**Background**

We make tightening tools and sell them through dealers to builders of assembly stations. They need a fixtured electric nutrunner spindle. Several stand in a row on one plate, which advances to the bolts. Dealers fit and exchange them on site.

**Goals**

- Tighten to 200 N m; free speed 170 rpm.
- Four tightenings a minute all day, each with up to 1 s at full torque; 500,000 before overhaul.
- Measure torque independently of motor current, within 3% from 60 to 200 N m, and measure angle.
- Let the socket give way by at least 45 mm and return, in any attitude, with a 0.5 kg socket.

**Constraints**

- Row pitch 70 mm; depth across the row 120 mm at most.
- Reach at least 210 mm ahead of the fixture plate, and at most 660 mm behind it, without mating cables.
- Fixture plate: 15 to 20 mm thick, bore 50 H7, three clearance holes for M10 at 35 mm radius, at 180 and ±40 degrees.
- Output: 3/4 inch square to ISO 1174, for sockets locked by pin and ring.
- Existing servo drive: 340 V link, adjustable current limit, resolver input at 7 V and 1 kHz, cable with a 20-pole bayonet plug.
- Existing torque amplifier: +5 and -5 V supply, 5 to 10 mV wanted at 200 N m, cable with an 8-pole bayonet plug.
- Mass at most 12.5 kg, for one fitter.
- Indoors, 5 to 40 °C, oil mist and dust; exposed metal earthed.
- 400 a year, at a works cost of at most €2,800.

Our shop turns, mills, grinds, cuts gears, welds and assembles. Regular suppliers cast, forge, mould plastics and rubber, cut and bend sheet, extrude, print parts, heat-treat, coat and make circuit boards.

## Design

**What the bolt asks of the motor**

The load is short and high: 200 N m for a second, then little until the next bolt. Four a minute means 1 s in 15, so the effective torque is 200 × √(1/15) = 52 N m. At a 70 mm pitch a motor can grow only in length, and one that held 200 N m all day would break the 660 mm limit.

I choose a frameless servo motor, 55 mm across and 140 mm long, with 1.5 N m continuous and 0.39 N m/A. It runs at 8,000 rpm on 340 V. For 170 rpm the ratio must be about 47.

At 46.66 to 1 and an assumed 90% efficiency, 200 N m takes 200 / (46.66 × 0.9) = 4.8 N m, or 12.2 A. Continuous output is 1.5 × 46.66 × 0.9 = 63 N m. The motor could take 36 A, which would put 36 × 0.39 × 46.66 × 0.9 = 590 N m on gears and holder. The drive must therefore limit at 15 A, or 245 N m, and the structure must bear that; so far I work out only the output pins, the holder's neck and the screwed joints for it.

**Everything on one line**

A motor folded back beside the gears would shorten the spindle. Two bodies of 61.5 mm side by side already take 123 mm, and the depth limit is 120 mm. The 660 mm behind the plate leaves room for a straight stack, so motor, gears and output share one axis.

The bolted stack is 62 mm wide across two flats. Its screws and signal lead go where there is room, across the row: the section is 88 mm deep, with one lug and one broad arc. Three M8 × 130 screws pass from the motor flange through both gear housings into the torque transducer.

**Three stages from one set of teeth**

Two stages would need 6.8 to 1 each. With a 52-tooth ring that means a 9-tooth sun, too small to cut well or to pass the torque. Three planetary stages of 1 + 52/20 = 3.6 give 46.66.

All stages use module 0.9, with 20-tooth suns, 16-tooth planets and 52-tooth rings. One tooth form per kind of gear keeps tools and set-ups few, which the cost aim needs. The 16 mm long planet serves twelve times: four in the middle stage and eight in the output stage.

The output stage has two rows. Its sun carries 200 / 3.6 = 55.6 N m at a 9.17 mm working radius, shared by eight planets: 758 N per mesh. One row would double that. Each output pin carries two planets and is held by front cheek, middle web and rear cheek of a one-piece carrier. I estimate 225 MPa in the pin at 200 N m, or 276 MPa at the drive's limit, still to be tested.

The two faster carriers have no bearings; the planets' teeth centre them, which helps to share the load. Suns and planets are case-hardened 16MnCr5. The rings are tempered 42CrMo4 with induction-hardened teeth. Planets run on needle cages, and bought needle rollers serve as pins.

**Measuring torque without a rotating signal**

Gauges on the output shaft would measure closest to the bolt, but need slip rings or telemetry around a shaft that also houses a sliding socket holder. I measure the reaction instead. All torque between gear housing and fixture plate crosses a stationary neck, 39 mm outside and 35 mm inside.

At 200 N m the shear stress is 200,000 × 19.5 / 79,800 = 49 MPa, which strains the 45-degree gauges by 0.03%. With 9.36 V on the bridge and a gauge factor of 2.1, the signal is about 6 mV. Four gauges in a full bridge cancel bending and heat. Friction ahead of the neck, in the nose and the transducer's front bearing, remains an error.

A cover that bridged the neck would steal torque. The moulded ABS halves therefore grip a ledge at the front only, and elastic sealant fills the 0.5 mm gaps at both ends.

**A socket that gives way**

The holder slides 50 mm in a splined coupler. Two needle bearings in the nose guide its 25 mm shank. Its spring has a rate of 0.2 N/mm and pushes with about 30 N when out and 40 N when in. Holder and socket weigh about 13.5 N, which leaves about 16 N for friction when it points up. The spring is long and slender; a guide pin supports it where it crosses the coupler.

Apart from the square at its cross hole, the weakest section of the holder is the neck before its spline, 19.4 mm outside and 11 mm inside. Shear there is 200,000 × 9.7 / 12,470 = 156 MPa, or 191 MPa at the drive's limit. Case-hardened 16MnCr5 gives the core strength and a wearing surface for the needles.

**Fixture plates from 15 to 20 mm**

Nose and transducer enter the plate's bore from opposite sides, and the transducer's 45 mm pilot centres the nose directly. On a 15 mm plate 0.4 mm of end room remains, so the M10 screws clamp the plate and not the pilots. The holder, pushed right in, then stops 1 mm short of the drive shaft. On a 20 mm plate about 18 mm of spline still engages with the holder out.

At 60 N m each M10 screw gives roughly 30 kN. With friction at 0.12, the joint holds 3 × 30 kN × 0.035 m × 0.12 = 378 N m. The M8 screws, at 35 N m, give 22 kN each and hold 297 N m at the transducer's rear face. Both figures exceed the drive's 245 N m, but scatter in the M8 preload is still to be worked out. A 16 mm spacer plate keeps the spindle together until it is mounted.

**Motor housing, heat and angle**

The aluminium tube is shrunk on the stator with 0.09 mm of interference, which carries heat out and saves weight. Four M3 tie rods draw flange, tube and rear plate together. A sealed 6002 bearing keeps gear grease out of the motor. The rear 6001 bearing floats against a wave washer as the tube warms.

The resolver sits behind the rear bearing, where it can be turned to null before clamping. It gives bolt angle through the gear ratio, so wind-up and backlash are included.

**Leads past the gears**

The torque signal leaves by a plug in the transducer's rear flange. A stiff stem lets a fitter push that plug home, or draw it, with the stack closed. The lead then runs through an anodised aluminium channel beside the motor to a side box with the 8-pole receptacle. Motor and resolver leads end in keyed plugs in the rear cap, behind the 20-pole receptacle. Slack pigtails allow plugging while the cap stands off.

The channel is anodised and sits with play at both ends, so its seats give no sure contact. A bent aluminium strap earths it: riveted to the channel and screwed dry into the side box, on bare metal at both ends. Beside the rivet it keeps (8 − 3.3) × 1.02 = 4.8 mm² of section, where the motor's earth lead has 1.5 mm².

Without sealant, oil mist would enter at the lid's joint, through 0.15 mm round the channel and through 1.5 mm under it at the lid. The covers' sealant fills a 1 mm rebate round the box's mouth and both ends of the channel; a dab to close the rivet isn't in the model yet. The sealant stays off the bare faces that earth the box, and must be renewed whenever box, lid or channel comes off. The box's other joints meet solid walls only.

**Making 400 a year**

Four hundred a year suits turning and milling from bar; castings or forgings would add tooling and still need every seat machined. Rings are broached, which asks for clear bores beyond the teeth. Suns, planets and outer splines are hobbed, so they need run-out. The covers are the exception: their shape suits a simple mould. Box lid, base plate and earth strap are laser-cut sheet; the strap is then bent. The channel and stem are sawn from stock tube.

**Assembly and service**

The transducer is gauged, calibrated and covered first. The output stage goes in with its ring as one cartridge, then the gear case, the two upper stages and the finished motor. The signal lead, channel and side box follow; sealant is laid before each of their joints closes, and the strap's screw goes in last. Coupler, spring and nose go in from the front. Circlips hold the coupler in the transducer and the holder in the nose, so the spindle can be mounted without losing pieces.

**Check against the brief**

- 200 N m: met by the motor, 12.2 A of its 36 A peak; strength isn't shown yet. Stresses in the gear teeth, in the square at its cross hole and in the fillet of the holder's neck must be worked out at 245 N m before release, then tested.
- 170 rpm: 8,000 / 46.66 = 171 rpm, with almost no margin; to be tested. If it falls short, gear ratio or motor winding must change.
- Duty: 63 N m continuous against 52 needed; winding temperature to be tested.
- 500,000 tightenings: fatigue of pins, teeth and holder to be calculated; then to be tested, output pins first.
- Torque within 3%: to be tested against a reference. Signal: met, about 6 mV. Angle: met by the resolver.
- Socket travel: met, 50 mm. Return in any attitude: 30 N against 13.5 N of weight; to be tested with the friction of seal and spline.
- Pitch: met, 62 mm wide. Depth: met, 107 mm over the side box.
- Reach: met, 239 mm ahead with the holder out; pushed right in, it stands 189 mm ahead. A plate 234 mm from the seated bolt still leaves 234 − 189 = 45 mm for the socket to give way while the bolt stands proud. Length behind: met, 594 mm.
- Plate: met, 49.95 mm pilots for the 50 H7 bore and M10 screws at 35 mm radius, at 180 and ±40 degrees. Square: met, 19 mm with a 6 mm cross hole. Drive and amplifier: met, 340 V, resolver at 7 V and 1 kHz, bridge on +5 and -5 V. Plugs: 20 and 8 poles as asked; the buyer has yet to give their make and pin layout.
- Mass: estimated at 10 to 11 kg; to be weighed.
- Oil mist, dust and 5 to 40 °C: lip seal, O-rings and sealant on the spindle itself, sealant on side box and channel; to be tested. Earthing: through bare joint faces, and at the anodised channel through its strap; to be tested.
- 400 a year: the processes suit it, but capacity isn't shown; machine hours for 400 spindles must be set against the shop's free hours.
- €2,800: not costed. Shared teeth, the repeated planet, bar stock and bought pins serve it. Suppliers' prices and shop costs must be added up before release.

Weak spots still open: the gears and holder depend on the drive's current limit. The buyer must be asked whether it can be locked at 15 A; otherwise the spindle needs a torque limiter. Pressing the output carrier out for repair strips its rear bearing, so the repair kit must include a new one.

design.py (build123d, millimetres) builds the pieces and their assembly, and ends with product, the parts list, where each made piece names the folder of its shop programs. Its other words: bodies: what moves as one, the first standing still; joins: how the copies of a body hold; joints: a tree, each at 0 in the pose drawn; stops: copies that meet at the end of a range; couples: gears, screws, belts and cables; springs: their two ends; cables: drawn only; order: each copy with the way it comes from, and how far; show: about six seconds of the product at work; stands: false if it is held, hung or bolted down; mounted: what a wall, door or bench holds; part_of: the larger machine; yearly: how many are made in a year; spec: the ratings, loads, sizes and flows of such a product; drives: what moves each axis; tools: tool points with their payload. Part 1 of 3:

FILE: design.py
"""Fixtured electric nutrunner spindle, frame size 62: servo motor, three planetary stages, reaction transducer, sprung socket holder."""

import math

from build123d import *


# ---- Stations along the spindle, from the tip of the square drive
Z_NOSE = 144
Z_NOSE_FLANGE = 228
Z_SPACER = 239
Z_TRANSDUCER = 255
Z_COVER = 293
Z_TRANSDUCER_FLANGE = 340
Z_RING = 355
Z_CASE = 387
Z_FLANGE = 454
Z_NECK = 467
Z_TUBE = 485
Z_PLATE = 723
Z_CAP = 729
Z_CAP_END = 828
Z_BOSS_END = 839
Z_BOX = 756
Z_PAD = 776
Z_BOX_END = 826

# ---- Section of the bolted stack: an arc on the box side, two flats, two flanks and a lug
STACK_W = 62
STACK_D = 88
SCREW_ANGLES = (40, 180, -40)
NOSE_SCREW_R = 35  # the lug is rounded about this screw
STACK_SCREW_R = 37.5
NOSE_SCREW_HOLE = 11
STACK_SCREW_HOLE = 8.5
NOSE_SCREW_L = 45
STACK_SCREW_L = 130
NOSE_THREAD_DEPTH = 22
DOWEL_R, DOWEL_ANGLE = 37, 20  # one dowel clocks each joint of the gear housings; at the nose the three screws fit one way only
CABLE_X = 36  # the transducer's cable runs here, through the stack and the channel
EDGE = 0.4  # broken edges at the seams
LEAD = 0.5  # lead-in chamfers
SPIGOT_PLAY = 0.05
BEARING_PLAY, BEARING_GRIP = 0.02, 0.01  # H7 bores, k5 seats
NEEDLE_PLAY = 0.01
GLUE_PLAY = 0.03
PRESS = 0.02
SEAT = 5  # depth of the counterbores that centre the housings
END_ROOM = 0.2  # keeps spigots and bearings from bottoming before the faces meet
SPIGOT_L = SEAT - END_ROOM
ORING_CORD, GLAND_DEPTH, GLAND_W = 1.5, 1.2, 2.15  # squeezed 20%
GLAND_OFF = 2.2  # middle of an O-ring from the joint's face
CORNER_CORD, CORNER_GLAND = 1, 1.4  # O-rings in the chamfers of the motor tube, squeezed 18%
CORNER_OFF = CORNER_GLAND * (1 - math.sqrt(0.5))

# ---- Bought bearings: bore, outside, width
CARRIER_BEARING = (40, 52, 7)  # 61808 C3, which keeps its play on a k5 seat
FRONT_BEARING = (15, 32, 9)  # 6002-2RS, whose lip seals keep the gear grease out of the motor
REAR_BEARING = (12, 28, 8)  # 6001
NOSE_BEARING = (25, 32, 12)  # HK2512
COUPLER_BEARING = (30, 37, 16)  # HK3016
LONG_CAGE, SHORT_CAGE = (5, 8, 10), (5, 8, 8)
NOSE_SEAL = (25, 32, 4)
COLLAR_WASHER = (25.1, 35, 2)
STOP_WASHER = (25, 42, 3)
COUPLER_SHIM = (26, 37, 1)
PLANET_WASHER = (5.05, 10, 0.5)
# Circlips: groove diameter, groove width, thickness, lug, back, plier hole, gap
GEAR_CLIP = (55, 2.15, 2, 6.7, 4.7, 2.5, 7.6)
STOP_CLIP = (44.5, 1.85, 1.75, 5.9, 4.1, 2.5, 7.1)
COUPLER_CLIP = (39, 1.6, 1.5, 5.4, 3.6, 2.5, 6.9)
BEARING_CLIP = (33.7, 1.3, 1.2, 5.4, 3.2, 2.5, 6.6)
REAR_CLIP = (29.4, 1.3, 1.2, 4.8, 2.9, 2, 5.8)
ROTOR_CLIP = (14.3, 1.1, 1, 3.6, 2.2, 1.7, 3.3)
SHAFT_CLIP = (22.9, 1.3, 1.2, 4.4, 3, 2, 3.9)

# ---- Planetary gears, the same teeth in all three stages
MODULE, PRESSURE_ANGLE, BACKLASH = 0.9, 20, 0.06
SUN_TEETH, PLANET_TEETH, RING_TEETH = 20, 16, 52
PLANET_SHIFT, RING_SHIFT = 0.35, 0.7
PLANETS, PLANET_R = 4, 16.5
STAGE_RATIO = 1 + RING_TEETH / SUN_TEETH
INPUT_FACE, PLANET_L = 10, 16  # the middle stage has one row of the long planets, the output stage two
THRUST_COLLAR_D, THRUST_COLLAR = 11, 0.3  # on both ends of a long planet, so that no loose washer lies in a window
SUN_TIP = MODULE * (SUN_TEETH + 2)
SUN_ROOT = MODULE * (SUN_TEETH - 2.5)
PLANET_TIP = MODULE * (PLANET_TEETH + 2 + 2 * PLANET_SHIFT)
PLANET_ROOT = MODULE * (PLANET_TEETH - 2.5 + 2 * PLANET_SHIFT)
RING_TIP, RING_ROOT = 46.3, 50.3
STUB_D, STUB_BORE = 18.6, 16.4  # a sun's teeth run on, shortened, into its carrier
SUN_BORE = 8  # lets grease pass from stage to stage
# The planets' pins are needle rollers, 0 to 0.002 under size: in a G6 bore the cages run with 0.005 to 0.02 of play
PIN_D, PLANET_BORE = 5, LONG_CAGE[1] + NEEDLE_PLAY
PIN_PRESS_D, PIN_PUSH_D, PIN_SLIP_D, KNOCK_OUT_D, REAM_STOCK = 4.98, 5.01, 5.03, 3, 0.2
INPUT_PIN_L, MIDDLE_PIN_L, OUTPUT_PIN_L = 15.8, 25.8, 49.8
RING_DOWEL_L, MOTOR_DOWEL_L = 45, 18
DOWEL_SUNK, DOWEL_ROOM = 8, 0.8  # how deep a dowel of the stack is pressed, and the room at its free end
CARRIER_D, INPUT_CARRIER_T, MIDDLE_CARRIER_T, MIDDLE_BORE, CHEEK_T = 45.9, 6, 7, 21, 3.5
CAGE_D, CAGE_SHOULDER_D, CAGE_BORE = 45.5, 43.5, 25
CAGE_SEAT_D, CAGE_BEARING_BORE = CARRIER_BEARING[0] + BEARING_GRIP, CARRIER_BEARING[1] + BEARING_PLAY
WINDOW_W, WINDOW_CORNER = 19.5, 2.4
SPACER_T, SPACER_BORE, THRUST_PLATE_D = 0.91, 20.2, 51.8
END_PLAY = 0.1
RING_SPIGOT_D, CASE_BORE = 56, 52
Z_CAGE = Z_RING - SEAT - CARRIER_BEARING[2]
Z_CAGE_BEARING = Z_CASE + SEAT
Z_CAGE_END = Z_CAGE_BEARING + CARRIER_BEARING[2] + 0.5
WINDOW_H, Z_WINDOW = PLANET_L + 2 * END_PLAY, 354.5
Z_WINDOWS = (Z_WINDOW, Z_WINDOW + WINDOW_H + CHEEK_T)
Z_OUTPUT_PLANETS = [z + END_PLAY for z in Z_WINDOWS]
Z_OUTPUT_PIN = Z_CAGE_END - END_ROOM - OUTPUT_PIN_L
Z_MIDDLE_CARRIER, MIDDLE_CARRIER_L = Z_CAGE_END + 1, MIDDLE_CARRIER_T + WINDOW_H + CHEEK_T
Z_MIDDLE_PLANET = Z_MIDDLE_CARRIER + MIDDLE_CARRIER_T + END_PLAY
Z_INPUT_CARRIER = Z_MIDDLE_CARRIER + MIDDLE_CARRIER_L + 1
Z_INPUT_PLANET = Z_INPUT_CARRIER + INPUT_CARRIER_T + PLANET_WASHER[2]
Z_OUTPUT_SUN, Z_MIDDLE_SUN = Z_OUTPUT_PLANETS[0] + THRUST_COLLAR, Z_MIDDLE_PLANET + THRUST_COLLAR
Z_THRUST_PLATE = Z_INPUT_PLANET + INPUT_FACE + END_PLAY
Z_GEAR_CLIP = Z_THRUST_PLATE + 1

# ---- Involute spline 24 x 1 on holder and drive shaft
# Full-depth teeth at 25 degrees, as the hobs cut them, where DIN 5480 has stub teeth at 30
SPLINE_MODULE, SPLINE_TEETH, SPLINE_ANGLE, SPLINE_SHIFT = 1, 22, 25, 0
SPLINE_TIP, SPLINE_ROOT = 24, 19.5
SPLINE_BORE, SPLINE_HUB_ROOT = 21, 24.4

# ---- Socket holder and nose
SQUARE, SQUARE_L, SQUARE_CORNER_D, SQUARE_LEAD = 19, 19, 24, 3.5  # 3/4 inch square drive, ISO 1174 size 20
SQUARE_ROOT = 0.76
CROSS_HOLE, Z_CROSS_HOLE, CROSS_HOLE_EDGE = 6, SQUARE_L - 10.3, 0.3  # for the pin and ring that lock an ISO 1174 power socket on
HOLDER_D, SHANK_LEAD_L = 25, 2  # the shank's taper leads it through needles and seal
HOLDER_CENTRE_D = 3
HOLDER_TURN = 360 / SPLINE_TEETH
TRAVEL = 50
Z_COLLAR, COLLAR_D, COLLAR_L = 176, 37, 5  # overlaps the shoulder behind the front washer
Z_HOLDER_SPLINE, Z_HOLDER_END = 202, 270  # pushed right in, the end stays clear of the drive shaft on the thinnest fixture plate
Z_SPRING, SPRING_BORE = 151, 11
SPRING_D, SPRING_WIRE, SPRING_COILS, SPRING_FREE = 10.6, 1.1, 87, 324  # 30 N out and 40 N in, where holder and socket weigh 13.5 N
SPRING_SEAT_D, SPRING_SEAT_L = 10.5, 3  # grips the end coils, so that the spring stays when the nose is off
NOSE_TIP_D, NOSE_D, NOSE_TIP_L, NOSE_TAPER_L = 44, 50, 19, 9
PILOT_D = 50  # nose and transducer both enter the 50 H7 bore of a fixture plate, which may be 15 to 20 thick
NOSE_BORE, NOSE_PLAY, Z_PILOT, Z_NOSE_END, PILOT_ROOM = 45, 0.03, 241, 250, 1.4  # the transducer's pilot centres the nose directly, and neither bottoms on the thinnest plate
PILOT_GLAND_OFF = 2.5
Z_STOP = Z_COLLAR + COLLAR_L + TRAVEL
Z_STOP_CLIP = Z_STOP + STOP_WASHER[2]  # keeps washer and holder in the nose when it is off
Z_COUPLER_CLIP = Z_PILOT + 3  # keeps the coupler in the transducer
Z_COUPLER_SHIM = Z_COUPLER_CLIP + COUPLER_CLIP[2]
Z_NOSE_BEARINGS = (148.5, 161)
Z_DRIVE_SHAFT, DRIVE_SHAFT_L = 322, 32
Z_SPRING_END = Z_DRIVE_SHAFT + SPRING_SEAT_L
Z_SHAFT_CLIP = Z_CAGE - SHAFT_CLIP[2]
Z_COUPLER, Z_COUPLER_END = Z_COUPLER_SHIM + COUPLER_SHIM[2] + END_ROOM, Z_SHAFT_CLIP - END_ROOM
GUIDE_D, GUIDE_L, GUIDE_SHANK_D, GUIDE_SHANK_L = 7.938, 115, 6, 14  # 5/16 inch bar

# ---- Transducer: at 200 N m the neck strains 0.03%
GAUGE_TUBE_D, GAUGE_TUBE_BORE = 39, 35
LEDGE_D, ROOT_D = 54, 46
Z_LEDGE_END, Z_GAUGE_END, Z_ROOT_END = 302, 323, 334
Z_GAUGES, GAUGE_W, GAUGE_L, GAUGE_T, GAUGE_GRID = 312, 6, 9, 0.3, (2.5, 5)
# Opposite arms of the bridge have gauges of one hand, so that two stretch while two shorten: 9.36 V x 2.1 x 0.03% = 5.9 mV, and bending and heat cancel
RIGHT_GAUGES, LEFT_GAUGES = (45, 225), (135, 315)
COAT_T, COAT_L = 2, 16  # buries the gauges and their solder joints
Z_BREATHER, BREATHER_D, BREATHER_L, BREATHER_THREAD_DEPTH = 277, 5, 6, 8  # passes the 25 cm3 of air that each stroke of the holder moves
CLIP_ROOM = 0.8  # the drive shaft's circlip stays clear of the rear cup when the bolt draws the output train forward
Z_COUPLER_BEARINGS = (Z_COUPLER + 0.8, Z_SHAFT_CLIP - CLIP_ROOM - COUPLER_BEARING[2])
BOARD_X, BOARD_W, BOARD_L, BOARD_T, BOARD_HOLE = 24, 24, 30, 1.6, 2.7
Z_BOARD, Z_BOARD_SCREW, BOARD_SCREW_Y, BOARD_THREAD_DEPTH = 294, 298, 8, 5
HEADER = (4.3, 8.3, 7)  # thick, wide and long, with its plug
LEAD_PADS_Y, Z_LEAD_PADS = 9.5, (306.5, 314.5)
SOCKET_HOLE, PLUG_L, PLUG_TAIL_L = 8, 11, 5
STEM_D, STEM_WALL, STEM_L, BUSH_L = 6.35, 0.9, 124, 8  # 1/4 inch tube: by it the plug is keyed in and drawn from behind the motor flange
Z_LOCK_SCREW, LOCK_SCREW_L, LOCK_SPOT_D, LOCK_SPOT_X, LOCK_HEAD_X = 347.5, 5, 8, 43.6, 44.1  # the tip bears in the socket's groove
COVER_WALL, COVER_DRAFT = 2, 0.6
COVER_SEAM, COVER_GAP = 0.25, 0.5  # elastic sealant fills the seams and both ends, so that the ribs grip first and the cover takes no torque
Z_COVER_FRONT, COVER_L = Z_COVER + COVER_GAP, Z_TRANSDUCER_FLANGE - Z_COVER - 2 * COVER_GAP
COVER_RIBS, COVER_RIB_T = (1.9, 7.8), 1.2  # the screws draw them onto the ledge
COVER_SCREWS_X, COVER_SCREW_Z, COVER_FLOOR, COVER_SCREW_L = (39, -33), 5.5, 3.5, 13  # on the far side

# ---- Motor
MOTOR_D = 61.5
STATOR_D, STATOR_BORE, STATOR_L, STATOR_SLOTS, Z_STATOR = 55, 28, 140, 12, 530
STATOR_SEAT_D = 54.91  # the tube is shrunk on at 160 C, and 0.04 of the grip is left at 100 C
WINDING_D, WINDING_L = 43, 20
TUBE_BORE = 54.2
MAGNET_D, MAGNET_SEAT_D, MAGNET_RINGS = 27, 20, 5
TUBE_SPIGOT_L = 6
RODS, ROD_R, ROD_L, ROD_HOLE, ROD_THREAD_DEPTH = 4, 24.5, 256, 3.4, 10  # M3 tie rods of grade 8.8, each with a dome nut locked on as its head
ROD_SLEEVE = (3.5, 4.5, 226)  # insulates a rod from the windings, and leads it to its thread
ROD_NUT, ROD_NUT_THREAD = (5.5, 2.4, 5.2, 6), 3.6  # DIN 1587: flats, their height, dome, whole height
# Three radial dowels in the tube, under the channel, clock flange, stator and rear plate
CLOCK_PIN_D, CLOCK_PIN_L, CLOCK_SLOT_W, CLOCK_SLOT_R, CLOCK_PIN_OFF, CLOCK_SLOT_PAST = 2.5, 6, 2.55, 24.6, 3.5, 1.5
Z_CLOCK_PINS = (Z_TUBE + CLOCK_PIN_OFF, Z_STATOR + STATOR_L / 2, Z_PLATE - CLOCK_PIN_OFF)
ROTOR_CENTRE_D = 2.5
Z_ROTOR, Z_ROTOR_COLLAR, Z_MAGNET_SEAT_END, Z_ROTOR_END, ROTOR_D = 455, 495, 700, 753, 20.6
PINION_SEAT_D, Z_PINION_HUB, Z_PINION_END, PINION_HUB_D, PINION_NECK_D = 8, 457, 473.5, 19, 15.6
KEY_W, KEY_L, KEY_SUNK, KEYWAY_TO = 2, 16, 1.2, 5  # DIN 6885 A
Z_KEY = (Z_ROTOR + Z_PINION_END) / 2
Z_FRONT_BEARING, Z_REAR_BEARING = 476, 712
WAVE_WASHER = (23, 27.6, 0.3, 1.4)  # bore, outside, sheet, working height
RESOLVER_D, RESOLVER_GAP_D, RESOLVER_BORE, RESOLVER_L, Z_RESOLVER = 26.5, 16.5, 8, 16, 730
RESOLVER_HUB_D, CLAMPS, CLAMP_R, CLAMP_WASHER = 39, 3, 16.3, (3.2, 9, 0.8)
HOOD_D, HOOD_TOP, HOOD_ROOM, HOOD_BRIM_T = 18.3, 1, 1, 1.5  # the resolver's cover
RESOLVER_LEAD_ANGLE, NOTCH_R, NOTCH_W, NOTCH_CORNER = 85, 9.25, 7, 2  # the resolver's lead leaves through the cover's brim
CAP_SPIGOT_D, Z_PLATE_FACE = 57, 735
LEAD_R, POWER_HOLE, SENSOR_HOLE, SENSOR_ANGLE = 23, 6, 4, 157
EARTH_R, EARTH_ANGLE, TAG_T, LOCK_WASHER = 24, -22, 0.6, (3.1, 6.2, 0.8)  # the tag lies on bare metal
SLEEVE_OUT = 1.5  # the leads' sleeves stand out of the plate at both ends
M3_DEPTH = 7

# ---- Rear cap, side box and cable channel
BOSS_D, CAP_EDGE = 37, 1.5
CAP_BORE, Z_CAP_STEP, Z_CAP_FLOOR = 34, 752, 821
CAP_POCKET_X, CAP_POCKET_L, Z_CAP_POCKET_END = -1.5, 47, 812  # room for the plugs and the slack of their leads
CAP_SCREW_R, CAP_SCREW_L, CAP_SCREW_HOLE, CAP_SCREW_BORE, Z_CAP_SCREW = 23, 40, 4.5, 7.5, 767  # closed ways keep screws and driver off the leads
CAP_DOWEL_D, CAP_DOWEL_L, CAP_DOWEL_SUNK, CAP_DOWEL_R, CAP_DOWEL_ANGLE = 4, 30, 7, 23.5, 70
PAD_X = 27.5
SHEET_T = 2.28
BOX_W, BOX_H = 40, 33
BOX_X = PAD_X + SHEET_T
POCKET_H, POCKET_W, POCKET_CORNER, BOX_END_WALL = 27, 26, 8.2, 5
BOX_SCREW_Y, Z_BOX_SCREWS, BOX_SCREW_HOLE, BOX_SCREW_BORE, BOX_SCREW_SUNK, BOX_THREAD_DEPTH = 16, (785, 815), 3.4, 5.8, 3.2, 9
LID_SCREW_PITCH, LID_HOLE, LID_THREAD_DEPTH = (25, 28), 2.9, 6
CHANNEL_H, CHANNEL_W, CHANNEL_WALL, CHANNEL_CORNER = 9.525, 17.462, 1.2, 3.2  # 3/8 x 11/16 inch tube
CHANNEL_PLAY, CHANNEL_SUNK = 0.3, 3
CHANNEL_L = 294
SEAL_REBATE = 1  # round the side box's mouth, inside the lid's screws; keeps the sealant off the bare faces
# The earth strap lies on bare metal, in the corner between channel and lid
STRAP_X, STRAP_T, STRAP_BEND = CABLE_X + CHANNEL_H / 2, 1.02, 2.02
STRAP_LEG, STRAP_FOOT = (12, 8), (11, 20)  # length and width on the channel, and on the lid
STRAP_RIVET_D, STRAP_RIVET_L, STRAP_RIVET = 3.3, 6, (3.5, 7.5)  # to one side, so that the lead's plug still slips through
STRAP_SCREW, STRAP_SCREW_L = (1, 16.5), 8  # from the middle of the lid; it reaches into the side box's wall
# Bayonet receptacles: shell diameter and length, thread diameter and length, poles
MOTOR_RECEPTACLE = (35, 10, 32, 16, 20)
SIGNAL_RECEPTACLE = (22, 14, 16, 8, 8)
RECEPTACLE_PITCH, CONTACT_TAIL = 1.5, 6
SIGNAL_X = 45
# Keyed in-line connectors between the leads and the receptacles' pigtails: thick, wide and long when mated
POWER_PAIR, FEEDBACK_PAIR, SIGNAL_PAIR = (7, 18, 30), (6, 8.5, 22), (5, 8, 22)
POWER_PAIR_SPOT, FEEDBACK_PAIR_SPOT, Z_MOTOR_PAIRS, Z_SIGNAL_PAIR = (-14, -3), (-6, 11.5), 768, 764
PAIR_PLUG_L, PAIR_NOSE_L = 8, 6

UP = (Align.CENTER, Align.CENTER, Align.MIN)


def polar(radius, angle):
    return radius * math.cos(math.radians(angle)), radius * math.sin(math.radians(angle))


NOSE_SCREWS = [polar(NOSE_SCREW_R, a) for a in SCREW_ANGLES]
STACK_SCREWS = [polar(STACK_SCREW_R, a) for a in SCREW_ANGLES]
DOWEL = polar(DOWEL_R, DOWEL_ANGLE)
CABLE_WAY = (CABLE_X, 0)
PLANET_SPOTS = [polar(PLANET_R, k * 360 / PLANETS) for k in range(PLANETS)]
ROD_SPOTS = [polar(ROD_R, (k + 0.5) * 360 / RODS) for k in range(RODS)]
CLAMP_SPOTS = [polar(CLAMP_R, k * 360 / CLAMPS) for k in range(CLAMPS)]
CAP_SCREWS = [(0, CAP_SCREW_R), (0, -CAP_SCREW_R)]
CAP_DOWEL = polar(CAP_DOWEL_R, CAP_DOWEL_ANGLE)
EARTH_SPOT, POWER_WAY, SENSOR_WAY = polar(EARTH_R, EARTH_ANGLE), (-LEAD_R, 0), polar(LEAD_R, SENSOR_ANGLE)
BOX_SCREWS = [(side * BOX_SCREW_Y, z) for z in Z_BOX_SCREWS for side in (-1, 1)]
LID_SCREWS = [(a * LID_SCREW_PITCH[0] / 2, b * LID_SCREW_PITCH[1] / 2) for a in (-1, 1) for b in (-1, 1)]
BOX_MID = BOX_X + BOX_H / 2
STRAP_SPOT = (BOX_MID + STRAP_SCREW[0], STRAP_SCREW[1])
Z_BOX_BODY = Z_BOX + SHEET_T


# ---- Sketches and features that several pieces share
def step_chamfer(height):
    return LEAD if height >= 1.5 else 0.3 if height >= 0.8 else 0


def lands(origin, start, *steps, inside=False, ends=(LEAD, LEAD)):
    """Corners (r, z) of a turned face, with z counted from the station origin. Each step is (diameter, station at which it ends);
    a pair of diameters is a taper. Proud corners are chamfered, the two ends by ends."""
    sign, corners = -1 if inside else 1, []
    radii = [tuple(v / 2 for v in d) if isinstance(d, tuple) else (d / 2, d / 2) for d, _ in steps]
    for k, ((r0, r1), (_, end)) in enumerate(zip(radii, steps)):
        c0 = ends[0] if k == 0 else step_chamfer(sign * (r0 - radii[k - 1][1]))
        c1 = ends[1] if k == len(steps) - 1 else step_chamfer(sign * (r1 - radii[k + 1][0]))
        for r, z in ((r0 - sign * c0, start), (r0, start + c0), (r1, end - c1), (r1 - sign * c1, end)):
            if not corners or math.dist(corners[-1], (r, z - origin)) > 1e-6:
                corners.append((r, z - origin))
        start = end
    return corners


def half_section(outside, inside=None):
    with BuildSketch(Plane.XZ) as section:
        with BuildLine():
            Polyline(*outside, *(inside or [(0, outside[0][1]), (0, outside[-1][1])])[::-1], close=True)
        make_face()
    return section.sketch


def groove(floor_d, mouth_d, z, width):
    """Section of a groove that starts at z, open a little past its mouth."""
    past = mouth_d / 2 + math.copysign(0.2, mouth_d - floor_d)
    return half_section([(floor_d / 2, z), (floor_d / 2, z + width)], [(past, z), (past, z + width)])


def gland(spigot_d, middle):
    return spigot_d - 2 * GLAND_DEPTH, spigot_d, middle - GLAND_W / 2, GLAND_W


def shield(inset=0):
    """The stack's section."""
    half, reach = STACK_W / 2 - inset, STACK_D / 2 - inset
    lug = reach - NOSE_SCREW_R
    flank = 180 - math.degrees(math.acos((half - lug) / NOSE_SCREW_R))
    crease = (math.sqrt(reach**2 - half**2), half)
    shoulder, toe = polar(half, flank), Vector(polar(lug, flank)) - Vector(NOSE_SCREW_R, 0)
    with BuildSketch() as section:
        with BuildLine():
            Line(crease, (0, half))
            RadiusArc((0, half), shoulder, -half)
            Line(shoulder, toe)
            mirror(about=Plane.XZ)
            ThreePointArc(toe, (-reach, 0), (toe.X, -toe.Y))
            ThreePointArc(crease, (reach, 0), (crease[0], -half))
        make_face()
    return section.sketch


def shield_block(z0, z1, broken=(0, -1)):
    """A length of the stack; broken names the ends (0 front, -1 rear) whose edges are chamfered."""
    with BuildPart() as block:
        extrude(Pos(0, 0, z0) * shield(), amount=z1 - z0)
        chamfer([e for end in broken for e in block.edges().group_by(Axis.Z)[end]], EDGE)
    return block.part


def tap_drill(d):
    return {2.5: 2.05, 3: 2.5, 4: 3.3, 5: 4.2, 8: 6.8, 10: 8.5}[d]


def ream_drill(d):
    return round(d - REAM_STOCK, 1)


def drilled_depth(d, depth):
    """How deep the drill goes, from the face, for a thread or a reamed hole of that depth."""
    return depth + max(0.4 * d, 1.2)


def blind_hole(d, depth, drill):
    """Section of a tapped or reamed hole that goes down from z = 0, with the drilled hole and its point under it."""
    full = drilled_depth(d, depth)
    return half_section([(d / 2, 0), (d / 2, -depth), (drill / 2, -depth), (drill / 2, -full), (0, -full - 0.3 * drill)], [(0, 0)])


def blind_tool(d, depth, drill=None):
    with BuildPart() as tool:
        revolve(blind_hole(d, depth, drill or tap_drill(d)), axis=Axis.Z)
    return tool.part


def reamed_tool(d, depth):
    return blind_tool(d, depth, ream_drill(d))


def on_face(z, spots, down=False):
    """Places on a face square to the axis; down: the face looks towards the nose."""
    return [Location((x, y, z), (180 * down, 0, 0)) for x, y in spots]


def flank_angle(r, module, teeth, angle, shift, thinned):
    """Half the angle, in degrees, that an involute tooth spans at radius r."""
    alpha, pitch_r = math.radians(angle), module * teeth / 2
    roll = math.acos(min(pitch_r * math.cos(alpha) / r, 1))
    thick = module * (math.pi / 2 + 2 * shift * math.tan(alpha)) - thinned
    return math.degrees(thick / 2 / pitch_r + math.tan(alpha) - alpha - math.tan(roll) + roll)


def toothed(root_d, tip_d, module, teeth, angle, shift, thinned):
    """Outline of involute teeth, one of them on +x."""
    root, tip = root_d / 2, tip_d / 2
    foot = max(root, module * teeth / 2 * math.cos(math.radians(angle)))
    flank = [(r, flank_angle(r, module, teeth, angle, shift, thinned)) for r in (foot + (tip - foot) * f for f in (0, 0.1, 0.35, 0.65, 1))]
    low, high, pitch = flank[0][1], flank[-1][1], 360 / teeth
    tooth = [Edge.make_spline([Vector(polar(r, side * a)) for r, a in flank]) for side in (-1, 1)]
    tooth += [Edge.make_line(polar(root, side * low), polar(foot, side * low)) for side in (-1, 1) if foot > root]
    tooth.append(Edge.make_three_point_arc(polar(tip, -high), (tip, 0), polar(tip, high)))
    tooth.append(Edge.make_three_point_arc(polar(root, low), polar(root, pitch / 2), polar(root, pitch - low)))
    return Face(Wire([edge.rotate(Axis.Z, k * pitch) for k in range(teeth) for edge in tooth]))


# Tooth forms: root and tip diameter, module, teeth, pressure angle, shift, thinning. Inner teeth are given by the tool that cuts them.
SUN_FORM = (SUN_ROOT, SUN_TIP + 0.2, MODULE, SUN_TEETH, PRESSURE_ANGLE, 0, BACKLASH)
PLANET_FORM = (PLANET_ROOT, PLANET_TIP + 0.2, MODULE, PLANET_TEETH, PRESSURE_ANGLE, PLANET_SHIFT, BACKLASH)
RING_FORM = (RING_TIP - 0.2, RING_ROOT, MODULE, RING_TEETH, PRESSURE_ANGLE, RING_SHIFT, -0.02)
STUB_FORM = (STUB_BORE - 0.2, STUB_D, MODULE, SUN_TEETH, PRESSURE_ANGLE, 0, BACKLASH - 0.04)
SPLINE_FORM = (SPLINE_ROOT, SPLINE_TIP + 0.2, SPLINE_MODULE, SPLINE_TEETH, SPLINE_ANGLE, SPLINE_SHIFT, BACKLASH)
SPLINE_HUB_FORM = (SPLINE_BORE - 0.2, SPLINE_HUB_ROOT, SPLINE_MODULE, SPLINE_TEETH, SPLINE_ANGLE, SPLINE_SHIFT, -0.02)
SUN_TURN = 180 / SUN_TEETH  # a gap of each sun faces each planet


def hobbed_gaps(form, z):
    """What the hob takes from a blank, as a sketch at height z."""
    with BuildSketch(Plane.XY.offset(z)) as gaps:
        Circle(form[1] / 2 + 1)
        add(toothed(*form), mode=Mode.SUBTRACT)
    return gaps.sketch


# ---- Socket holder: slides 50 in the coupler, and is pushed out until its collar meets the nose's washer
HOLDER_NECK_D, HOLDER_NECK_FILLET = SPLINE_ROOT - 0.1, 1.5  # room for the hob to run out; 156 MPa of shear at 200 N m
Z_HOLDER_TEETH = Z_HOLDER_SPLINE - HOLDER_NECK_FILLET  # the gaps run on through the fillet
HOLDER_OUTSIDE = lands(0, 0, ((SQUARE_CORNER_D - 2 * SQUARE_LEAD, SQUARE_CORNER_D), SQUARE_LEAD), (SQUARE_CORNER_D, SQUARE_L),
                       ((SQUARE_CORNER_D, HOLDER_D - NEEDLE_PLAY), SQUARE_L + SHANK_LEAD_L), (HOLDER_D - NEEDLE_PLAY, Z_COLLAR),
                       (COLLAR_D, Z_COLLAR + COLLAR_L), (HOLDER_NECK_D, Z_HOLDER_SPLINE), (SPLINE_TIP, Z_HOLDER_END), ends=(0, LEAD))
HOLDER_RELIEF = (HOLDER_D - 0.6, HOLDER_D, Z_COLLAR - 1.5, 1.5)  # room for the grinding wheel at the collar
HOLDER_INSIDE = lands(0, Z_SPRING, (SPRING_BORE, Z_HOLDER_END), inside=True, ends=(0, 0.75))


def make_socket_holder():
    with BuildPart() as holder:
        revolve(half_section(HOLDER_OUTSIDE, [(HOLDER_CENTRE_D / 2, 0), (0, HOLDER_CENTRE_D / 2), (0, Z_HOLDER_END)]), axis=Axis.Z)
        fillet([e for e in holder.edges().filter_by(GeomType.CIRCLE) if math.isclose(e.radius, HOLDER_NECK_D / 2)], HOLDER_NECK_FILLET)
        revolve(half_section(HOLDER_INSIDE), axis=Axis.Z, mode=Mode.SUBTRACT)
        revolve(groove(*HOLDER_RELIEF), axis=Axis.Z, mode=Mode.SUBTRACT)
        for plane in (Plane.XZ, Plane.YZ):  # the flats of the square
            with BuildSketch(plane):
                with Locations((SQUARE, 0), (-SQUARE, 0)):
                    RectangleRounded(SQUARE, 2 * SQUARE_L, SQUARE_ROOT)
            extrude(amount=HOLDER_D, both=True, mode=Mode.SUBTRACT)
        extrude(hobbed_gaps(SPLINE_FORM, Z_HOLDER_TEETH), amount=Z_HOLDER_END - Z_HOLDER_TEETH, mode=Mode.SUBTRACT)
        with Locations(*[Location((0, side * SQUARE / 2, Z_CROSS_HOLE), (-90 * side, 0, 0)) for side in (-1, 1)]):
            CounterSinkHole(CROSS_HOLE / 2, CROSS_HOLE / 2 + CROSS_HOLE_EDGE, SQUARE, 90)
    return holder.part


NOSE_OUTSIDE = lands(Z_NOSE, Z_NOSE, (NOSE_TIP_D, Z_NOSE + NOSE_TIP_L), ((NOSE_TIP_D, NOSE_D), Z_NOSE + NOSE_TIP_L + NOSE_TAPER_L), (NOSE_D, Z_NOSE_FLANGE), ends=(1, 0))
NOSE_SPIGOT = lands(Z_NOSE, Z_SPACER, (PILOT_D - SPIGOT_PLAY, Z_NOSE_END), ends=(0, LEAD))
NOSE_INSIDE = lands(Z_NOSE, Z_NOSE, (NOSE_BEARING[1] - PRESS, Z_COLLAR - COLLAR_WASHER[2]), (COLLAR_WASHER[1] + 0.2, Z_COLLAR - 0.5), (40.5, Z_STOP - END_PLAY),
                    (STOP_WASHER[1] + 0.1, Z_PILOT - PILOT_ROOM), (NOSE_BORE, Z_NOSE_END), inside=True)
NOSE_GROOVE = (STOP_CLIP[0], STOP_WASHER[1], Z_STOP_CLIP + STOP_CLIP[2] - STOP_CLIP[1] - Z_NOSE, STOP_CLIP[1])


def make_nose():
    flange, length = Z_NOSE_FLANGE - Z_NOSE, Z_SPACER - Z_NOSE
    with BuildPart() as nose:
        add(shield_block(flange, length, broken=(-1,)))
        revolve(half_section(NOSE_OUTSIDE), axis=Axis.Z)
        revolve(half_section(NOSE_SPIGOT), axis=Axis.Z)
        revolve(half_section(NOSE_INSIDE), axis=Axis.Z, mode=Mode.SUBTRACT)
        revolve(groove(*NOSE_GROOVE), axis=Axis.Z, mode=Mode.SUBTRACT)
        with Locations(*on_face(length, NOSE_SCREWS)):
            Hole(NOSE_SCREW_HOLE / 2)
    return nose.part


SPACER_INSIDE = lands(Z_SPACER, Z_SPACER, (PILOT_D, Z_TRANSDUCER), inside=True)


def make_spacer_plate():
    """Stands in for the station's fixture plate until the spindle is mounted."""
    with BuildPart() as plate:
        add(shield_block(0, Z_TRANSDUCER - Z_SPACER))
        revolve(half_section(SPACER_INSIDE), axis=Axis.Z, mode=Mode.SUBTRACT)
        with Locations(*NOSE_SCREWS):
            Hole(NOSE_SCREW_HOLE / 2)
    return plate.part


# ---- Transducer: the whole reaction of gears and motor crosses its neck
TRANSDUCER_PILOT = lands(Z_PILOT, Z_PILOT, (NOSE_BORE - NOSE_PLAY, Z_NOSE_END + PILOT_ROOM), (PILOT_D - SPIGOT_PLAY, Z_TRANSDUCER), ends=(LEAD, 0))
PILOT_GLAND = gland(NOSE_BORE, PILOT_GLAND_OFF)
PILOT_GROOVE = (COUPLER_CLIP[0], COUPLER_SHIM[1], Z_COUPLER_CLIP - Z_PILOT, COUPLER_CLIP[1])
TRANSDUCER_WAIST = [(LEDGE_D, Z_COVER, Z_LEDGE_END), (GAUGE_TUBE_D, Z_LEDGE_END, Z_GAUGE_END), (ROOT_D, Z_GAUGE_END, Z_ROOT_END), (LEDGE_D, Z_ROOT_END, Z_TRANSDUCER_FLANGE)]
NECK_FILLET = 2.5
TRANSDUCER_CHAMBER = (52, GAUGE_TUBE_BORE, Z_TRANSDUCER + 10 - Z_PILOT, 24)  # lightens the front block and holds grease
CUP_SEAT_D, PILOT_BORE = COUPLER_BEARING[1] - PRESS, COUPLER_SHIM[1] + 0.1
TRANSDUCER_INSIDE = lands(Z_PILOT, Z_PILOT, (PILOT_BORE, Z_COUPLER), ((PILOT_BORE, CUP_SEAT_D), Z_COUPLER_BEARINGS[0]), (CUP_SEAT_D, Z_COUPLER_BEARINGS[0] + COUPLER_BEARING[2]),
                          (GAUGE_TUBE_BORE, Z_COUPLER_BEARINGS[1]), (CUP_SEAT_D, Z_CAGE - 1.2), (47, Z_CAGE - END_ROOM), (CAGE_BEARING_BORE, Z_RING - SEAT), (RING_SPIGOT_D, Z_RING), inside=True)
BREATHER_WAY = (STACK_D - TRANSDUCER_CHAMBER[0]) / 2 + 1


def make_transducer_body():
    o = Z_PILOT
    with BuildPart() as body:
        add(shield_block(Z_TRANSDUCER - o, Z_COVER - o, broken=(0,)))
        add(shield_block(Z_TRANSDUCER_FLANGE - o, Z_RING - o, broken=(-1,)))
        revolve(half_section(TRANSDUCER_PILOT), axis=Axis.Z)
        revolve(half_section([(d / 2, z - o) for d, *ends in TRANSDUCER_WAIST for z in ends]), axis=Axis.Z)
        fillet([e for e in body.edges().filter_by(GeomType.CIRCLE) if math.isclose(e.radius, GAUGE_TUBE_D / 2)], NECK_FILLET)
        revolve(half_section(TRANSDUCER_INSIDE), axis=Axis.Z, mode=Mode.SUBTRACT)
        revolve(groove(*TRANSDUCER_CHAMBER), axis=Axis.Z, mode=Mode.SUBTRACT)
        revolve(groove(*PILOT_GLAND), axis=Axis.Z, mode=Mode.SUBTRACT)
        revolve(groove(*PILOT_GROOVE), axis=Axis.Z, mode=Mode.SUBTRACT)
        with Locations(Location((STACK_D / 2, 0, Z_BREATHER - o), (0, 90, 0))):
            CounterBoreHole(tap_drill(BREATHER_D) / 2, BREATHER_D / 2, BREATHER_THREAD_DEPTH, BREATHER_WAY)
        with Locations((BOARD_X, 0, Z_COVER - o)):  # flat for the board
            Box(LEDGE_D, LEDGE_D, Z_LEDGE_END - Z_COVER, align=(Align.MIN, Align.CENTER, Align.MIN), mode=Mode.SUBTRACT)
        with Locations(*[Location((BOARD_X, side * BOARD_SCREW_Y, Z_BOARD_SCREW - o), (0, 90, 0)) for side in (-1, 1)]):
            add(blind_tool(2.5, BOARD_THREAD_DEPTH), mode=Mode.SUBTRACT)
        with Locations(*on_face(Z_TRANSDUCER - o, NOSE_SCREWS, down=True)):
            add(blind_tool(10, NOSE_THREAD_DEPTH), mode=Mode.SUBTRACT)
        with Locations(*on_face(Z_RING - o, [DOWEL])):
            add(reamed_tool(PIN_PRESS_D, DOWEL_SUNK), mode=Mode.SUBTRACT)
        with Locations(*on_face(Z_RING - o, STACK_SCREWS)):
            Hole(8 / 2, Z_RING - Z_TRANSDUCER_FLANGE)
        with Locations(*on_face(Z_RING - o, [CABLE_WAY])):
            Hole(SOCKET_HOLE / 2, Z_RING - Z_TRANSDUCER_FLANGE)
        with Locations(Location((STACK_D / 2, 0, Z_LOCK_SCREW - o), (0, 90, 0))):
            CounterBoreHole(4 / 2, LOCK_SPOT_D / 2, STACK_D / 2 - LOCK_SPOT_X, STACK_D / 2 - CABLE_X)
    return body.part


def cover_plane(side, y):
    """A plane along the seam, y out from it, that looks out of the half on that side; sketch x is the spindle's x."""
    return Plane((0, side * y, 0), x_dir=(1, 0, 0), z_dir=(0, side, 0))


def cover_reach(side):
    """All that a cover half may fill: from its seam outward, with draft on its ends."""
    with BuildPart() as reach:
        with BuildSketch(cover_plane(side, COVER_SEAM)):
            with Locations((0, -side * COVER_L / 2)):
                Rectangle(2 * STACK_D, COVER_L)
        extrude(amount=STACK_W, taper=COVER_DRAFT)
    return reach.part


def cover_skin(side):
    """The solid outer form of a cover half."""
    with BuildPart() as skin:
        extrude(shield(), amount=COVER_L)
        add(cover_reach(side), mode=Mode.INTERSECT)
        if side > 0:  # pockets and holes for the screws
            for x in COVER_SCREWS_X:
                with BuildSketch(cover_plane(side, COVER_FLOOR)):
                    with Locations((x + math.copysign(10, x), -COVER_SCREW_Z)):
                        SlotCenterToCenter(20, 6.5)
                extrude(amount=STACK_W, taper=-1, mode=Mode.SUBTRACT)
                with Locations(Location((x, 0, COVER_SCREW_Z), (90, 0, 0))):
                    Hole(3.2 / 2)
    return skin.part


def cover_room(side):
    """The room inside a cover half, less its ribs and bosses."""
    with BuildPart() as ribs:
        with BuildSketch(cover_plane(side, 0)):
            with Locations(*[(0, -side * z) for z in COVER_RIBS]):
                Rectangle(2 * STACK_D, COVER_RIB_T)
        extrude(amount=STACK_W / 2, taper=-COVER_DRAFT)
        Cylinder(LEDGE_D / 2, COVER_L, align=UP, mode=Mode.SUBTRACT)
        Box(STACK_D, BOARD_W + 3, COVER_L, align=(Align.MIN, Align.CENTER, Align.MIN), mode=Mode.SUBTRACT)  # the ribs stop short of the board
    with BuildPart() as room:
        extrude(shield(COVER_WALL), amount=COVER_L)
        add(ribs.part, mode=Mode.SUBTRACT)
        for x in COVER_SCREWS_X:
            with BuildSketch(cover_plane(side, COVER_SEAM)):
                if side > 0:  # the wall round a screw's pocket
                    with Locations((x + math.copysign(10, x), -COVER_SCREW_Z)):
                        SlotCenterToCenter(20, 10)
                else:
                    with Locations((x, COVER_SCREW_Z)):
                        RectangleRounded(6.6, 5.8, 0.3)
            extrude(amount=STACK_W, taper=-1, mode=Mode.SUBTRACT)
            if side < 0:  # pilot holes
                with BuildSketch(cover_plane(side, 0)):
                    with Locations((x, COVER_SCREW_Z)):
                        Circle(2.35 / 2)
                extrude(amount=COVER_SCREW_L - COVER_FLOOR + 0.8, taper=COVER_DRAFT)
    return room.part


def cover_half(side):
    with BuildPart() as half:
        add(cover_skin(side))
        add(cover_room(side), mode=Mode.SUBTRACT)
    return half.part


def make_near_gauge_cover():
    return cover_half(-1)


def make_far_gauge_cover():
    return cover_half(1)


def make_bridge_board():
    """Zero and span resistors of the gauge bridge."""
    with BuildPart() as board:
        with BuildSketch():
            Rectangle(BOARD_W, BOARD_L, align=(Align.CENTER, Align.MIN))
            with Locations(*[(side * BOARD_SCREW_Y, Z_BOARD_SCREW - Z_BOARD) for side in (-1, 1)]):
                Circle(BOARD_HOLE / 2, mode=Mode.SUBTRACT)
        extrude(amount=BOARD_T)
    return board.part


# ---- Output train
COUPLER_OUTSIDE = lands(Z_COUPLER, Z_COUPLER, (COUPLER_BEARING[0] - NEEDLE_PLAY, Z_COUPLER_END), ends=(1, 1))
COUPLER_INSIDE = lands(Z_COUPLER, Z_COUPLER, (SPLINE_BORE, Z_COUPLER_END), inside=True, ends=(1, 1))


def make_coupler():
    with BuildPart() as coupler:
        revolve(half_section(COUPLER_OUTSIDE, COUPLER_INSIDE), axis=Axis.Z)
        extrude(toothed(*SPLINE_HUB_FORM), amount=Z_COUPLER_END - Z_COUPLER, mode=Mode.SUBTRACT)
    return coupler.part


DRIVE_SHAFT_OUTSIDE = lands(0, 0, (SPLINE_TIP, DRIVE_SHAFT_L))
DRIVE_SHAFT_INSIDE = lands(0, 0, (SPRING_SEAT_D, SPRING_SEAT_L), (GUIDE_SHANK_D, SPRING_SEAT_L + GUIDE_SHANK_L + 2), inside=True, ends=(LEAD, 0))
DRIVE_SHAFT_GROOVE = (SHAFT_CLIP[0], SPLINE_TIP, Z_SHAFT_CLIP - Z_DRIVE_SHAFT, SHAFT_CLIP[1])


def make_drive_shaft():
    with BuildPart() as shaft:
        revolve(half_section(DRIVE_SHAFT_OUTSIDE), axis=Axis.Z)
        revolve(half_section(DRIVE_SHAFT_INSIDE), axis=Axis.Z, mode=Mode.SUBTRACT)
        revolve(groove(*DRIVE_SHAFT_GROOVE), axis=Axis.Z, mode=Mode.SUBTRACT)
        extrude(hobbed_gaps(SPLINE_FORM, 0), amount=DRIVE_SHAFT_L, mode=Mode.SUBTRACT)
    return shaft.part


GUIDE_OUTSIDE = lands(0, 0, ((GUIDE_D - 3, GUIDE_D), 4), (GUIDE_D, GUIDE_L), (GUIDE_SHANK_D + PRESS, GUIDE_L + GUIDE_SHANK_L), ends=(0, LEAD))


def make_guide_pin():
    with BuildPart() as pin:
        revolve(half_section(GUIDE_OUTSIDE), axis=Axis.Z)
    return pin.part


def tube(bore, outside, length):
    with BuildPart() as ring:
        Cylinder(outside / 2, length, align=UP)
        Hole(bore / 2)
    return ring.part


def make_holder_spring():
    return tube(SPRING_D - 2 * SPRING_WIRE, SPRING_D, Z_SPRING_END - Z_SPRING)


CAGE_OUTSIDE = lands(Z_CAGE, Z_CAGE, (CAGE_SEAT_D, Z_RING - SEAT), (CAGE_SHOULDER_D, Z_RING - SEAT + 1), (CAGE_D, Z_CAGE_BEARING - 1), (CAGE_SHOULDER_D, Z_CAGE_BEARING), (CAGE_SEAT_D, Z_CAGE_END))
CAGE_INSIDE = lands(Z_CAGE, Z_CAGE, (SPLINE_BORE, Z_WINDOW), (CAGE_BORE, Z_CAGE_END), inside=True)


def planet_windows(z):
    """Four windows that start at z, as two bars that cross."""
    with BuildPart() as windows:
        for plane in (Plane.XZ, Plane.YZ):
            with BuildSketch(plane):
                with Locations((0, z + WINDOW_H / 2)):
                    RectangleRounded(WINDOW_W, WINDOW_H, WINDOW_CORNER)
            extrude(amount=CARRIER_D, both=True)
    return windows.part


def make_output_carrier():
    """A one-piece cage with a web between two rows of planets, so that each pin is held at three places: at 200 N m it sees 225 MPa and sags 0.01.
    The pins are tight in front cheek and web only, which leaves the rear bearing's seat round, and can be knocked out from the front."""
    length = Z_CAGE_END - Z_CAGE
    with BuildPart() as cage:
        revolve(half_section(CAGE_OUTSIDE, CAGE_INSIDE), axis=Axis.Z)
        for z in Z_WINDOWS:
            add(planet_windows(z - Z_CAGE), mode=Mode.SUBTRACT)
        extrude(toothed(*SPLINE_HUB_FORM), amount=Z_WINDOW - Z_CAGE + 1, mode=Mode.SUBTRACT)
        with Locations(*on_face(length, PLANET_SPOTS)):
            add(reamed_tool(PIN_PRESS_D, Z_CAGE_END - Z_OUTPUT_PIN), mode=Mode.SUBTRACT)
            Hole(PIN_PUSH_D / 2, Z_CAGE_END - Z_WINDOWS[1] - WINDOW_H + 1)
            Hole(KNOCK_OUT_D / 2)
    return cage.part


# ---- Ring gears: such rings are usually nitrided; here the teeth are induction hardened
RING_L = Z_CASE - Z_RING
RING_FRONT = lands(0, -SPIGOT_L, (RING_SPIGOT_D - SPIGOT_PLAY, 0), ends=(LEAD, 0))
RING_REAR = lands(0, RING_L, (RING_SPIGOT_D - SPIGOT_PLAY, RING_L + SPIGOT_L), ends=(0, LEAD))
RING_INSIDE = lands(0, -SPIGOT_L, (RING_TIP, RING_L + SPIGOT_L), inside=True)
RING_GLANDS = [gland(RING_SPIGOT_D, -GLAND_OFF), gland(RING_SPIGOT_D, RING_L + GLAND_OFF)]


def make_output_ring():
    with BuildPart() as ring:
        add(shield_block(0, RING_L))
        for spigot, seal in zip((RING_FRONT, RING_REAR), RING_GLANDS):
            revolve(half_section(spigot), axis=Axis.Z)
            revolve(groove(*seal), axis=Axis.Z, mode=Mode.SUBTRACT)
        revolve(half_section(RING_INSIDE), axis=Axis.Z, mode=Mode.SUBTRACT)
        extrude(toothed(*RING_FORM), amount=2 * RING_L, both=True, mode=Mode.SUBTRACT)
        with Locations(*STACK_SCREWS, CABLE_WAY):
            Hole(STACK_SCREW_HOLE / 2)
        with Locations(DOWEL):
            Hole(PIN_SLIP_D / 2)
    return ring.part


CASE_L = Z_FLANGE - Z_CASE
CASE_INSIDE = lands(Z_CASE, Z_CASE, (RING_SPIGOT_D, Z_CAGE_BEARING), (CAGE_BEARING_BORE, Z_CAGE_BEARING + CARRIER_BEARING[2]), (RING_TIP, Z_THRUST_PLATE), (CASE_BORE, Z_FLANGE), inside=True)
CASE_GROOVE = (GEAR_CLIP[0], CASE_BORE, Z_GEAR_CLIP + GEAR_CLIP[2] - GEAR_CLIP[1] - Z_CASE, GEAR_CLIP[1])
CASE_DOWEL_DEPTHS = RING_DOWEL_L - DOWEL_SUNK - RING_L + DOWEL_ROOM, MOTOR_DOWEL_L - DOWEL_SUNK + DOWEL_ROOM


def make_gear_case():
    with BuildPart() as case:
        add(shield_block(0, CASE_L))
        revolve(half_section(CASE_INSIDE), axis=Axis.Z, mode=Mode.SUBTRACT)
        revolve(groove(*CASE_GROOVE), axis=Axis.Z, mode=Mode.SUBTRACT)
        extrude(toothed(*RING_FORM), amount=CASE_L, mode=Mode.SUBTRACT)
        with Locations(*STACK_SCREWS, CABLE_WAY):
            Hole(STACK_SCREW_HOLE / 2)
        for z, depth in zip((0, CASE_L), CASE_DOWEL_DEPTHS):
            with Locations(*on_face(z, [DOWEL], down=z == 0)):
                add(reamed_tool(PIN_SLIP_D, depth), mode=Mode.SUBTRACT)
    return case.part


# ---- Planets, suns and the floating carriers
INPUT_PLANET_OUTSIDE = lands(0, 0, (PLANET_TIP, INPUT_FACE), ends=(EDGE, EDGE))
LONG_PLANET_OUTSIDE = lands(0, 0, (THRUST_COLLAR_D, THRUST_COLLAR), (PLANET_TIP, PLANET_L - THRUST_COLLAR), (THRUST_COLLAR_D, PLANET_L), ends=(0, 0))


def planet_inside(length):
    return lands(0, 0, (PLANET_BORE, length), inside=True, ends=(0.3, 0.3))


def planet(outside, length):
    with BuildPart() as gear:
        revolve(half_section(outside, planet_inside(length)), axis=Axis.Z)
        extrude(hobbed_gaps(PLANET_FORM, 0), amount=length, mode=Mode.SUBTRACT)
    return gear.part


def make_input_planet():
    return planet(INPUT_PLANET_OUTSIDE, INPUT_FACE)


def make_output_planet():
    """Serves in the middle stage too."""
    return planet(LONG_PLANET_OUTSIDE, PLANET_L)


# Length of a sun's full teeth, and of its stub
OUTPUT_SUN, MIDDLE_SUN = (Z_MIDDLE_CARRIER - Z_OUTPUT_SUN, MIDDLE_CARRIER_T), (Z_INPUT_CARRIER - Z_MIDDLE_SUN, INPUT_CARRIER_T)


def sun_outside(length, stub):
    return lands(0, 0, (SUN_TIP, length), (STUB_D + PRESS, length + stub), ends=(EDGE, EDGE))


def sun(length, stub):
    with BuildPart() as gear:
        revolve(half_section(sun_outside(length, stub), lands(0, 0, (SUN_BORE, length + stub), inside=True)), axis=Axis.Z)
        extrude(hobbed_gaps(SUN_FORM, 0), amount=length + stub, mode=Mode.SUBTRACT)
    return gear.part


def make_middle_sun():
    return sun(*MIDDLE_SUN)


def make_output_sun():
    return sun(*OUTPUT_SUN)


INPUT_SUN_FACE = INPUT_FACE + 2
INPUT_SUN_OUTSIDE = lands(Z_INPUT_PLANET, Z_INPUT_PLANET, (SUN_TIP, Z_INPUT_PLANET + INPUT_SUN_FACE), (PINION_NECK_D, Z_PINION_HUB), (PINION_HUB_D, Z_PINION_END), ends=(EDGE, LEAD))
INPUT_SUN_INSIDE = lands(Z_INPUT_PLANET, Z_INPUT_PLANET, (PINION_SEAT_D, Z_PINION_END), inside=True)

def make_input_sun():
    with BuildPart() as gear:
        revolve(half_section(INPUT_SUN_OUTSIDE, INPUT_SUN_INSIDE), axis=Axis.Z)
        extrude(hobbed_gaps(SUN_FORM, 0), amount=INPUT_SUN_FACE, mode=Mode.SUBTRACT)
        Box(KEYWAY_TO, KEY_W, Z_PINION_END - Z_INPUT_PLANET, align=(Align.MIN, Align.CENTER, Align.MIN), mode=Mode.SUBTRACT)
    return gear.part


CARRIER_OUTSIDE = lands(0, 0, (CARRIER_D, INPUT_CARRIER_T))
CARRIER_INSIDE = lands(0, 0, (STUB_BORE, INPUT_CARRIER_T), inside=True)


def make_planet_carrier():
    """Of the input stage. One cheek holds its short pins, which see 105 MPa at 200 N m."""
    with BuildPart() as carrier:
        revolve(half_section(CARRIER_OUTSIDE, CARRIER_INSIDE), axis=Axis.Z)
        extrude(toothed(*STUB_FORM).rotate(Axis.Z, SUN_TURN), amount=INPUT_CARRIER_T, mode=Mode.SUBTRACT)
        with PolarLocations(PLANET_R, PLANETS):
            Hole(PIN_PRESS_D / 2)
    return carrier.part


MIDDLE_OUTSIDE = lands(0, 0, (CARRIER_D, MIDDLE_CARRIER_L))
MIDDLE_INSIDE = lands(0, 0, (STUB_BORE, MIDDLE_CARRIER_T), (MIDDLE_BORE, MIDDLE_CARRIER_L), inside=True)


def make_middle_carrier():
    """A one-piece cage that holds each pin at both ends: at 200 N m it sees 105 MPa."""
    with BuildPart() as cage:
        revolve(half_section(MIDDLE_OUTSIDE, MIDDLE_INSIDE), axis=Axis.Z)
        add(planet_windows(MIDDLE_CARRIER_T), mode=Mode.SUBTRACT)
        extrude(toothed(*STUB_FORM).rotate(Axis.Z, SUN_TURN), amount=MIDDLE_CARRIER_T + 1, mode=Mode.SUBTRACT)
        with PolarLocations(PLANET_R, PLANETS):
            Hole(PIN_PRESS_D / 2)
    return cage.part


def make_thrust_spacer():
    return tube(SPACER_BORE, CAGE_D, SPACER_T)


def make_thrust_plate():
    return tube(SPACER_BORE + 2, THRUST_PLATE_D, SPACER_T)


# ---- Motor
Z_FLANGE_END = Z_TUBE + TUBE_SPIGOT_L
FLANGE_FRONT = lands(Z_FLANGE, Z_FLANGE - SPIGOT_L, (CASE_BORE - SPIGOT_PLAY, Z_FLANGE), ends=(LEAD, 0))
FLANGE_REAR = lands(Z_FLANGE, Z_NECK, (MOTOR_D, Z_TUBE), (STATOR_D - SPIGOT_PLAY, Z_FLANGE_END), ends=(0, LEAD))
FLANGE_INSIDE = lands(Z_FLANGE, Z_FLANGE - SPIGOT_L, (46, Z_FRONT_BEARING - 4), (FRONT_BEARING[1] + BEARING_PLAY, Z_FRONT_BEARING + FRONT_BEARING[2]), (FRONT_BEARING[1] - 4, Z_TUBE + 2.5), (42, Z_FLANGE_END), inside=True)
FLANGE_GLAND = gland(CASE_BORE, -GLAND_OFF)
FLANGE_GROOVE = (BEARING_CLIP[0], FRONT_BEARING[1], Z_FRONT_BEARING - BEARING_CLIP[2] - Z_FLANGE, BEARING_CLIP[1])


def channel_seat(height=CHANNEL_H):
    with BuildSketch() as seat:
        RectangleRounded(height + CHANNEL_PLAY, CHANNEL_W + CHANNEL_PLAY, CHANNEL_CORNER + CHANNEL_PLAY / 2)
    return seat.sketch


CLOCK_SLOT_L = MOTOR_D / 2 - CLOCK_SLOT_R + CLOCK_SLOT_W
CLOCK_SLOT_X = (MOTOR_D / 2 + CLOCK_SLOT_R) / 2
Z_FLANGE_SLOT, Z_PLATE_SLOT = Z_CLOCK_PINS[0] - CLOCK_SLOT_PAST, Z_CLOCK_PINS[2] + CLOCK_SLOT_PAST


def clock_slot(z):
    """The slot for a dowel of the tube, as a sketch at height z."""
    with BuildSketch(Plane.XY.offset(z)) as slot:
        with Locations((CLOCK_SLOT_X, 0)):
            SlotOverall(CLOCK_SLOT_L, CLOCK_SLOT_W)
    return slot.sketch


def make_motor_flange():
    plate = Z_NECK - Z_FLANGE
    with BuildPart() as flange:
        add(shield_block(0, plate, broken=(0,)))
        revolve(half_section(FLANGE_FRONT), axis=Axis.Z)
        revolve(half_section(FLANGE_REAR), axis=Axis.Z)
        revolve(half_section(FLANGE_INSIDE), axis=Axis.Z, mode=Mode.SUBTRACT)
        revolve(groove(*FLANGE_GLAND), axis=Axis.Z, mode=Mode.SUBTRACT)
        revolve(groove(*FLANGE_GROOVE), axis=Axis.Z, mode=Mode.SUBTRACT)
        with Locations(*STACK_SCREWS, CABLE_WAY):
            Hole(STACK_SCREW_HOLE / 2)
        extrude(Pos(CABLE_X, 0, plate - CHANNEL_SUNK) * channel_seat(), amount=CHANNEL_SUNK, mode=Mode.SUBTRACT)
        with Locations(*on_face(0, [DOWEL], down=True)):
            add(reamed_tool(PIN_PRESS_D, DOWEL_SUNK), mode=Mode.SUBTRACT)
        with Locations(*on_face(Z_FLANGE_END - Z_FLANGE, ROD_SPOTS)):
            add(blind_tool(3, ROD_THREAD_DEPTH), mode=Mode.SUBTRACT)
        extrude(clock_slot(Z_FLANGE_SLOT - Z_FLANGE), amount=Z_FLANGE_END - Z_FLANGE_SLOT, mode=Mode.SUBTRACT)
    return flange.part


TUBE_OUTSIDE = lands(Z_TUBE, Z_TUBE, (MOTOR_D, Z_PLATE), ends=(EDGE, EDGE))
TUBE_INSIDE = lands(Z_TUBE, Z_TUBE, (STATOR_D, Z_FLANGE_END + 1), (TUBE_BORE, Z_STATOR), (STATOR_SEAT_D, Z_STATOR + STATOR_L),
                    ((STATOR_SEAT_D, STATOR_D), Z_STATOR + STATOR_L + 3), (STATOR_D, Z_PLATE), inside=True, ends=(CORNER_GLAND, CORNER_GLAND))


def make_motor_tube():
    with BuildPart() as shell:
        revolve(half_section(TUBE_OUTSIDE, TUBE_INSIDE), axis=Axis.Z)
        with Locations(*[Location((MOTOR_D / 2, 0, z - Z_TUBE), (0, 90, 0)) for z in Z_CLOCK_PINS]):
            Hole((CLOCK_PIN_D - PRESS) / 2, CLOCK_PIN_L)
    return shell.part


REAR_SEAT_D, Z_REAR_SEAT_END = REAR_BEARING[0] + BEARING_GRIP, Z_REAR_BEARING + REAR_BEARING[2] + 1
